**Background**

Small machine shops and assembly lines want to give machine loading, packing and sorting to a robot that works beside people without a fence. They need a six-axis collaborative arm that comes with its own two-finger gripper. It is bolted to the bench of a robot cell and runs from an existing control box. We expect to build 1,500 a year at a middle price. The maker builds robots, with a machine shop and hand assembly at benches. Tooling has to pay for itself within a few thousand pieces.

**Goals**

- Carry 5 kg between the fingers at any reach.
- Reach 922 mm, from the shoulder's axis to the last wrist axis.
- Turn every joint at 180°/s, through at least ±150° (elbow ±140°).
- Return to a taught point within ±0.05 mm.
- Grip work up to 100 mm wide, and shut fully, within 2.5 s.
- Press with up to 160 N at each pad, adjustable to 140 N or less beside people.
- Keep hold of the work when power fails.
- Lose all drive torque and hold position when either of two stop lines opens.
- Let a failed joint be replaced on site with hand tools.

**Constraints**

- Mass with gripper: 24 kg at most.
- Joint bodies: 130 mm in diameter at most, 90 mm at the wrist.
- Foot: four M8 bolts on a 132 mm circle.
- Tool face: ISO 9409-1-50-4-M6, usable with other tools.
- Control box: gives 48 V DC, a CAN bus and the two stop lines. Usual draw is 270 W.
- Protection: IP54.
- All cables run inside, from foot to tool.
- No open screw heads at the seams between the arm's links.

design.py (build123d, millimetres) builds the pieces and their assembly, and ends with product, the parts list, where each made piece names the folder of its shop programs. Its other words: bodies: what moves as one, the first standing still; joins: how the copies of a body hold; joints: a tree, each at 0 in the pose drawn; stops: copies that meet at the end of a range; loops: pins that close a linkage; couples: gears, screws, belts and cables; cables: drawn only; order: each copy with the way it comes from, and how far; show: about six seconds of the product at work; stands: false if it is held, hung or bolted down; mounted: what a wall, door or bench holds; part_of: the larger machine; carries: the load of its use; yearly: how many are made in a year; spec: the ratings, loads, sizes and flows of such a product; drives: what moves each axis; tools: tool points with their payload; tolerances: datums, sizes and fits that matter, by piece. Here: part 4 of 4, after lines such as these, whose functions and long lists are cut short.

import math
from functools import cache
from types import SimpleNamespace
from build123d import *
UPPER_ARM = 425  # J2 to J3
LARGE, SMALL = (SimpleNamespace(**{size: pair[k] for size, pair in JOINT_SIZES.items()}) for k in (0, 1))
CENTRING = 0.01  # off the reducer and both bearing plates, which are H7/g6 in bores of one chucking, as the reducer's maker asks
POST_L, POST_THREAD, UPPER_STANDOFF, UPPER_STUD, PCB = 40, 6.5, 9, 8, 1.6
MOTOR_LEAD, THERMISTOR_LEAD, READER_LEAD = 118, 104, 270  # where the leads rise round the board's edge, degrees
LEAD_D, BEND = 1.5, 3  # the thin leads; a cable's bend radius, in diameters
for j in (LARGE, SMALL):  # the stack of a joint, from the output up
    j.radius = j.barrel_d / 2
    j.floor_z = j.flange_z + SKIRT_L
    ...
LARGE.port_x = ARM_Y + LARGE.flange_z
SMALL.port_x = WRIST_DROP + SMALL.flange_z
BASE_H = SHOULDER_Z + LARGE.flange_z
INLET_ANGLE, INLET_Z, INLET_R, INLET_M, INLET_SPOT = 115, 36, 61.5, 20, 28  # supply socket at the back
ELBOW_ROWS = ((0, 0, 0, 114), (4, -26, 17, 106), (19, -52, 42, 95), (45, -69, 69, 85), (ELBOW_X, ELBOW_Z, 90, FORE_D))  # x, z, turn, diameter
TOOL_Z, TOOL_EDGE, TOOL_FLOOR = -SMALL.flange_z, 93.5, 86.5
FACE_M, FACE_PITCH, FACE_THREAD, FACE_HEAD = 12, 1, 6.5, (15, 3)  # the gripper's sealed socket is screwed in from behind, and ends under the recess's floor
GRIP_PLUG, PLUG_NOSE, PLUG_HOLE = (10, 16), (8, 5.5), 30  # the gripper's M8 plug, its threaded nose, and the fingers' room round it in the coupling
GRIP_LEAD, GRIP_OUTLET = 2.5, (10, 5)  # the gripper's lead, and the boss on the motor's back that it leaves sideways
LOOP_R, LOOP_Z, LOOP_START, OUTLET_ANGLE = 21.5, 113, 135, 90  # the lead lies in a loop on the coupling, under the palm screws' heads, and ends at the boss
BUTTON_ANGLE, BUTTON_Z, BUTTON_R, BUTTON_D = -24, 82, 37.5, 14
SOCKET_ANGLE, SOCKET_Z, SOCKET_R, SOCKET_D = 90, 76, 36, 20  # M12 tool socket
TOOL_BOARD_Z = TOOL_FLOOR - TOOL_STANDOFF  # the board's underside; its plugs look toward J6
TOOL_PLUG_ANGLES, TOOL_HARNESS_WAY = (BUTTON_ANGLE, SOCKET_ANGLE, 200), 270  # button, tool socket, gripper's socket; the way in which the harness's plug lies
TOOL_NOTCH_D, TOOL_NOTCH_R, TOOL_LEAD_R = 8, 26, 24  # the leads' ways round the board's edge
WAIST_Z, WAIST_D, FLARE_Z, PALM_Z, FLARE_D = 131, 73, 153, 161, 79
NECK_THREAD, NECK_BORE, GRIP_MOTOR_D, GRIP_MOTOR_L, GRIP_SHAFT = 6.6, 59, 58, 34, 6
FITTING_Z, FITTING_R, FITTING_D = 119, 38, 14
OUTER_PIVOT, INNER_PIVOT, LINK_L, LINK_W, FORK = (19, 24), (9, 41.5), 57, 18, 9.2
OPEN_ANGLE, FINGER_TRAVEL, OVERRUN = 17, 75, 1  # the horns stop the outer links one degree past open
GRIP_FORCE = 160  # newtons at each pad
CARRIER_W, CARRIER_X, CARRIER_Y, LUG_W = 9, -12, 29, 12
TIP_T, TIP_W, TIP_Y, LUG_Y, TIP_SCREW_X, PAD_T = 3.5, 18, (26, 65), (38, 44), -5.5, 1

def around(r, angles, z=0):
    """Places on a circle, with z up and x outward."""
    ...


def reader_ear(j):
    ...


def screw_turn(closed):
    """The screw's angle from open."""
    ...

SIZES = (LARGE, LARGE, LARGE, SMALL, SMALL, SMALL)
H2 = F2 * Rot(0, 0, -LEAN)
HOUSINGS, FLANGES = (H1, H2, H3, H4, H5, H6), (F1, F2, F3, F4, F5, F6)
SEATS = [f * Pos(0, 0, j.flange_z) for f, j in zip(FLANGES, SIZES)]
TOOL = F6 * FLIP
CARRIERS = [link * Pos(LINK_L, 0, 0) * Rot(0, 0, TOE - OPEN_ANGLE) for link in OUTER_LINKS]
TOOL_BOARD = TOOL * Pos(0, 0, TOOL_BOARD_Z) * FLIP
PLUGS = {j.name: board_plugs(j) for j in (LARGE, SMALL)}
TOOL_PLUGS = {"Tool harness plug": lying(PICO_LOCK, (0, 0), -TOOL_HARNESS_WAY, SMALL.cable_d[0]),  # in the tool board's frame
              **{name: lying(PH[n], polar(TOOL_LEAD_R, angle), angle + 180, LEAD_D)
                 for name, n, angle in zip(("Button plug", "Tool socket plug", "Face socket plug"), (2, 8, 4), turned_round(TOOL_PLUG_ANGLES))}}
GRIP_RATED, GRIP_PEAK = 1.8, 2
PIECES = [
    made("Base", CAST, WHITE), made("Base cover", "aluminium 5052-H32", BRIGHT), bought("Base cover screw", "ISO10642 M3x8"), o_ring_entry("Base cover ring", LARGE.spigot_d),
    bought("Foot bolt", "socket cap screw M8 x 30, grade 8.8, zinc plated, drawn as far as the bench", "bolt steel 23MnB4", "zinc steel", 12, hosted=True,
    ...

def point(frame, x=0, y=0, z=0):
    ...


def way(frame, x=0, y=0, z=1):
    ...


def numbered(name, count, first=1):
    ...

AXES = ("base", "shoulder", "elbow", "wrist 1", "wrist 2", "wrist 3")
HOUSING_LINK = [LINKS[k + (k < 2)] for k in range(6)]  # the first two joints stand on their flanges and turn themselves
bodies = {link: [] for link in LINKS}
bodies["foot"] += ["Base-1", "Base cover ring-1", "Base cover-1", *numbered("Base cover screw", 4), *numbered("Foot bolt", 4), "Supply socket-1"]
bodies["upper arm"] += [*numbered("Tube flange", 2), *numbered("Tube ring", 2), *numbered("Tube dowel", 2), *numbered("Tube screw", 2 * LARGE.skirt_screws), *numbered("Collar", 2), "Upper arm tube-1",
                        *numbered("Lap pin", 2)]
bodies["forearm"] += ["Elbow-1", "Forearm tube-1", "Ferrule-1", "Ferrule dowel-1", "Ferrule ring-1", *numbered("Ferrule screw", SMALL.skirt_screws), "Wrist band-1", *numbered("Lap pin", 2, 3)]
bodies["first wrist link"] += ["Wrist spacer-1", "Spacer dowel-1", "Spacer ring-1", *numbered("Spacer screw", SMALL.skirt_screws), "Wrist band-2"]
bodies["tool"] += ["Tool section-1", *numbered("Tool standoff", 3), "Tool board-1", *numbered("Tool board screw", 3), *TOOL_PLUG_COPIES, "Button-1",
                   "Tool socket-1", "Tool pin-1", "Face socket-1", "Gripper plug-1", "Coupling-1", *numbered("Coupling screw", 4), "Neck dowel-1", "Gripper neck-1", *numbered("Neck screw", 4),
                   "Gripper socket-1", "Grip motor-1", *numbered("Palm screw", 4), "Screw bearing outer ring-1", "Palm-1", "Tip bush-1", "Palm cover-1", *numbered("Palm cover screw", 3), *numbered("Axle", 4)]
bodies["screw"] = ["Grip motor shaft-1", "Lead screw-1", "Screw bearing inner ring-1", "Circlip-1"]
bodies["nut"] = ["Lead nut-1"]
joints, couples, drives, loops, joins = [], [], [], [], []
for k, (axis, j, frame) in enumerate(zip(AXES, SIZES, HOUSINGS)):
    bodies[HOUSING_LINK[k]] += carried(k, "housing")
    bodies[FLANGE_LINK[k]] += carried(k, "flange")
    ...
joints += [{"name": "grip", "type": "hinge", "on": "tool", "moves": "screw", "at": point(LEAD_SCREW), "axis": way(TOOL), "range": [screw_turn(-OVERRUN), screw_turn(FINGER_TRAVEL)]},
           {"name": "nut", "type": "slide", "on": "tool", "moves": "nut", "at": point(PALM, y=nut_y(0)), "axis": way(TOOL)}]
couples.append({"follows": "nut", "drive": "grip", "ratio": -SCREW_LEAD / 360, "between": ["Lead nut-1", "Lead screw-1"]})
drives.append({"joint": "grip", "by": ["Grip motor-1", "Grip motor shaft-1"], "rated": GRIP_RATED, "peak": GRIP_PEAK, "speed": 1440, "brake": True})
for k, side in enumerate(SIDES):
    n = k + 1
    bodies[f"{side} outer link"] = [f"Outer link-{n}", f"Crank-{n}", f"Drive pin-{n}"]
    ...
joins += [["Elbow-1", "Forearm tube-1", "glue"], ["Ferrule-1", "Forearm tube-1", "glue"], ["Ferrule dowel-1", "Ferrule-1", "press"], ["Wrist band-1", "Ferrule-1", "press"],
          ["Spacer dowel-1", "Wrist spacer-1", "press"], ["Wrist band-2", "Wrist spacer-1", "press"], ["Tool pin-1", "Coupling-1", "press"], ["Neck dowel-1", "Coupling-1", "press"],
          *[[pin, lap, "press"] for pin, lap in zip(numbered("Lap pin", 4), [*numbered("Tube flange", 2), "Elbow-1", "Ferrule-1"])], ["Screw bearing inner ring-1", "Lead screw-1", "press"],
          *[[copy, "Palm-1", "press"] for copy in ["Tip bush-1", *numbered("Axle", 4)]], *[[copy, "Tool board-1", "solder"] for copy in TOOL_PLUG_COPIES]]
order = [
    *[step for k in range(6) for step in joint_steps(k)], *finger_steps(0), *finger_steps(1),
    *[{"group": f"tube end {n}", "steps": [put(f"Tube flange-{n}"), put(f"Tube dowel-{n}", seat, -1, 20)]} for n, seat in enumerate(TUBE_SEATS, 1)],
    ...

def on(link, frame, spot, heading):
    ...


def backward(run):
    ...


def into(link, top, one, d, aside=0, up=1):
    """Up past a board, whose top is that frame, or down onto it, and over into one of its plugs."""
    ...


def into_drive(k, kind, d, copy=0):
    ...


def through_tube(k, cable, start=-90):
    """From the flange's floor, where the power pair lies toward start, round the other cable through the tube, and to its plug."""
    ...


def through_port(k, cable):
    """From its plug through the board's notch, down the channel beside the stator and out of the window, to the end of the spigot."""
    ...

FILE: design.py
def harness(n, name, finish):
    """The power pair or the signal cable, in its seven sections."""
    c, turn = SimpleNamespace(n=n, name=name, side=1 - 2 * n), Rot(0, 0, INLET_ANGLE)
    wide, close = (c.side * j.cable_apart for j in (LARGE, SMALL))
    bend = [on("forearm", SEATS[2], (x, close, z), (math.sin(math.radians(a)), 0, -math.cos(math.radians(a)))) for x, z, a, _ in ELBOW_ROWS[2::2]]
    runs = [
        [on("foot", turn, (INLET_R - 11, wide, INLET_Z), (-1, 0, 0)), on("foot", turn, (0, wide, BASE_H - 5), (0, 0, 1)), *through_tube(0, c, INLET_ANGLE + 90)],
        through_port(0, c)[:-1] + through_tube(1, c),
        [*through_port(1, c), on("upper arm", H2, (UPPER_ARM / 2, 0, 2 * wide), (1, 0, 0)), *backward(through_port(2, c))],
        backward(through_tube(2, c, 90)) + bend + backward(through_port(3, c)),
        backward(through_tube(3, c)) + backward(through_port(4, c)),
        backward(through_tube(4, c)) + backward(through_port(5, c)[:-1]),
        backward(through_tube(5, c, 90 - TOOL_HARNESS_WAY)) + into("tool", TOOL_BOARD * Pos(0, 0, PCB), TOOL_PLUGS["Tool harness plug"], SMALL.cable_d[n], close, -1),
    ]
    return [{"d": (SMALL if k > 2 else LARGE).cable_d[n], "finish": finish, "through": run} for k, run in enumerate(runs)]


def leads(k):
    """Motor, brake, encoder reader and the large motor's thermistor, each to its plug on the drive board."""
    j, h, link = SIZES[k], HOUSINGS[k], HOUSING_LINK[k]
    motor, brake, reader = (h * Rot(0, 0, a) for a in (MOTOR_LEAD, j.brake_lead, READER_LEAD))
    from_coil = lambda y: [on(link, motor, (j.stator_bore / 2 + 2.5, y, j.stator_z + j.stack + j.coil), (1, 0, 0.9)), on(link, motor, (j.brake_d / 2 + 5, y, j.carrier_z + 5), (0.1, 0, 1))]
    starts = {"motor": (j.motor_lead, "red", from_coil(0)), "thermistor": (LEAD_D, "yellow", from_coil(-2.2)),
              "brake": (LEAD_D, "blue", [on(link, brake, (j.brake_d / 2, 0, j.carrier_z + 10), (1, 0, 0))]), "reader": (LEAD_D, "white", [on(link, reader, (reader_ear(j), 0, j.bridge_z), (0.5, 0, 1))])}
    return [{"d": d, "finish": f"{colour} rubber", "through": start + into_drive(k, kind, d)} for kind, (d, colour, start) in starts.items() if f"{kind} plug" in PLUGS[j.name]]


def tool_lead(name, angle, *start):
    """start: (radius, z, heading) on its way from its socket or button; it goes on through the tool board's notch."""
    frame = TOOL * Rot(0, 0, angle)
    rise = into("tool", TOOL_BOARD * Pos(0, 0, PCB), TOOL_PLUGS[name], LEAD_D)
    return {"d": LEAD_D, "finish": "white rubber", "through": [*[on("tool", frame, (r, 0, z), heading) for r, z, heading in start], *rise]}


def gripper_lead():
    """All its length: over from the plug's tail, out to the loop, round it and up into the motor's boss. The gripper can be held 100 mm off while the plug is done up."""
    bend, out, tail = BEND * GRIP_LEAD + 0.2, TOOL * Rot(0, 0, LOOP_START), TOOL_FLOOR + FACE_THREAD + GRIP_PLUG[1]
    swing = (LOOP_R**2 - bend**2) / (2 * LOOP_R)  # the arc that runs into the loop
    meets, drop = math.degrees(math.atan2(swing, bend)), tail + bend - LOOP_Z
    middle = on("tool", out * Pos(bend, swing) * Rot(0, 0, (meets - 90) / 2), (swing, 0, LOOP_Z + drop / 2), (0, swing * math.radians(meets + 90), -1.5 * drop))
    loop = [on("tool", TOOL * Rot(0, 0, angle), (LOOP_R, 0, LOOP_Z), (0, 1, 0)) for angle in (LOOP_START + meets, *range(OUTLET_ANGLE + 160, OUTLET_ANGLE + 300, 65))]
    return [on("tool", out, (0, 0, tail), (0, 0, 1)), on("tool", out, (bend, 0, tail + bend), OUTWARD), middle, *loop, on("tool", OUTLET, (0, -GRIP_OUTLET[0] / 2, 0), (0, 1, 0))]


INWARD, OUTWARD, BACK = (-1, 0, 0), (1, 0, 0), (0, 0, -1)
OUTLET_Z = FLARE_Z - GRIP_MOTOR_L - GRIP_OUTLET[1] / 2
OUTLET = TOOL * around(LOOP_R, [OUTLET_ANGLE], OUTLET_Z)[0]
# Rails: 48 V, 20 A peak (270 W usual), from the control box through the supply socket and the power pair (PTFE, 2 x 1.5 mm2 up to J3, 2 x 0.75 mm2 up to J6, 2 x 0.5 mm2 to the tool)
#   to all seven boards. Mains, the rail's fuse and the braking resistor are in the box, and the rail stays on that resistor in a stop; the base is earthed through the socket's shell.
#   The signal cable (4 x 0.22 mm2) runs beside the rail from board to board, with the CAN pair and the two stop lines. It has plugs of its own, with the bus between the stop lines.
# The stop lines carry 48 V from the two channels of the box's safety relay, and nothing in the arm can feed them. Either line alone takes all torque away and closes all brakes,
#   whatever the motors feed back and the controllers do. Line A (0.1 A) is the only supply of the gate drivers' 12 V, and line B enables its converter. Line B (1 A) is the only
#   supply of the brake coils, and a switch in each coil's return opens when the 12 V falls under 9, before the gate drivers let go. On the tool board, line A enables the
#   24 V converter, and line B holds the switch behind it. Every controller reads both lines and the rail that they switch; the box opens each line alone before a start,
#   and stops the arm if they differ at any board. Each 12 V converter hangs on line A by a resistor, so the line doesn't ring when the relay closes.
# Each drive board makes 5 V for its encoder reader (reader lead) and 3.3 V for its controller from the rail. Its bridge feeds the motor (flat lead: 12 A, 18 A peak at J1 to J3;
#   3.4 A, 6 A peak at J4 to J6) and measures two phases both ways, by a sense pair from each shunt's own pads. The windings' thermistor has a lead of its own at J1 to J3,
#   and shares the motor's beyond. The controller releases the brake (brake lead, 48 V 0.2 A) by two more switches in series, which are read back.
#   Every board has a crystal for the bus and a suppressor on the rail.
# The tool board makes 24 V, 1.5 A and RS-485 for the face socket (the grip motor's own driver, 1.2 A, by a PTFE lead of 4 x 0.14 mm2) and the tool socket (0.3 A beside the gripper),
#   each behind its own resettable fuse, and reads the button. Its own 3.3 V comes from the rail. The tool socket also has two digital inputs and two outputs.
#   The gripper's side socket is its service port.
# A harness section stays with the joint whose tube it passes: it is threaded through before its near plugs are fitted, and its far plugs pass the next housing's window.
# Each section has 40 mm to spare for twisting and unplugging, and is drawn without it
cables = [
    *harness(0, "power", "black rubber"), *harness(1, "signal", "green rubber"),
    *[lead for k in range(6) for lead in leads(k)],
    tool_lead("Button plug", TOOL_PLUG_ANGLES[0], (BUTTON_R - 12, BUTTON_Z, INWARD), (BUTTON_R - 17, BUTTON_Z - 5, BACK)),
    tool_lead("Tool socket plug", TOOL_PLUG_ANGLES[1], (SOCKET_R - 10, SOCKET_Z + 5, INWARD), (SOCKET_R - 15, SOCKET_Z, BACK)),
    tool_lead("Face socket plug", TOOL_PLUG_ANGLES[2], (0, TOOL_FLOOR - FACE_HEAD[1], BACK), (TOOL_LEAD_R / 2, TOOL_BOARD_Z + 8, OUTWARD)),
    {"d": GRIP_LEAD, "finish": "black rubber", "through": gripper_lead()},
    {"d": 2, "finish": "white rubber", "through": [*[on("tool", TOOL, (r, 0, OUTLET_Z), INWARD) for r in (FITTING_R - 8, LOOP_R - GRIP_OUTLET[0] / 2)], on("tool", OUTLET, (-GRIP_OUTLET[0] / 2, 0, 0), OUTWARD)]},
]


def centring_fits(j):
    """The housing's two bores and the plates in them; h6 on a plate as drawn is g6 on its bore's size."""
    fit = lambda d, z, size: {"at": [0, 0, z], "d": round(d, 2), "size": size}
    front, rear = j.plate_z + j.plate_t / 2, j.seat_z - j.pilot / 2
    return {f"{j.name} housing": {"features": [fit(j.reducer_d, front, "H7"), fit(j.shoulder_d, rear, "H7")]},
            f"{j.name} adapter plate": {"features": [fit(j.reducer_d - CENTRING, front, "h6")]},
            f"{j.name} brake carrier": {"features": [fit(j.shoulder_d - CENTRING, rear, "h6")]}}


AJAR, SHUT = (screw_turn(FINGER_TRAVEL * share) for share in (0.5, 0.8))
product = {
    "name": "Six-axis collaborative arm with two-finger gripper",
    "yearly": 1500,
    "pieces": {name: entry for piece in PIECES for name, entry in piece.items()},
    "bodies": bodies,
    "joins": joins,
    "joints": joints,
    "stops": [{"joint": "grip", "at": screw_turn(-OVERRUN), "between": ["Outer link-1", "Palm-1"]}],
    "loops": loops,
    "couples": couples,
    "drives": drives,
    "tools": [{"on": "Palm-1", "at": point(TOOL, z=253), "payload_kg": 5}],
    "cables": cables,
    "order": order,
    "tolerances": centring_fits(LARGE) | centring_fits(SMALL),
    "show": [
        {"move": {"base": 40, "shoulder": 55, "elbow": 5, "wrist 1": -30, "wrist 2": 10, "wrist 3": 90, "grip": AJAR}, "seconds": 1.4},
        {"move": {"grip": SHUT}, "seconds": 0.8},
        {"move": {"shoulder": 40, "elbow": -35, "wrist 1": -50, "wrist 2": 60}, "seconds": 0.8},
        {"move": {"base": 140, "shoulder": 68, "elbow": -15, "wrist 1": -37, "wrist 2": 10, "wrist 3": 270}, "seconds": 1.5},
        {"move": {"grip": AJAR}, "seconds": 0.8},
        {"move": {axis: 0 for axis in (*AXES, "grip")}, "seconds": 1.6},
    ],
    "carries": [{"on": numbered("Fingertip", 2), "newtons": 50}],
    "stands": False,
    "part_of": "robot cell, whose bench takes the four foot bolts",
    "mounted": ["Base-1"],
    "spec": {"grams": 21600, "volts": 48, "watts": 270, "ip": 54,  # the arm's 20.6 kg and about 1 kg of gripper
             "mates": [["Base-1", "PCD 132"], ["Tool section-1", "PCD 50"]],
             "work": [{"drive": "grip", "by": "motor", "out": "upper finger", "travel": FINGER_TRAVEL, "newtons": GRIP_FORCE * LINK_L, "rated": 1000 * GRIP_RATED}],
             "loads": [{"on": f"Fingertip-{n}", "newtons": GRIP_FORCE, "way": way(c, 1, 0, 0), "at": point(c, CARRIER_X - TIP_T, TIP_Y[1] - 5)} for n, c in enumerate(CARRIERS, 1)]},
}
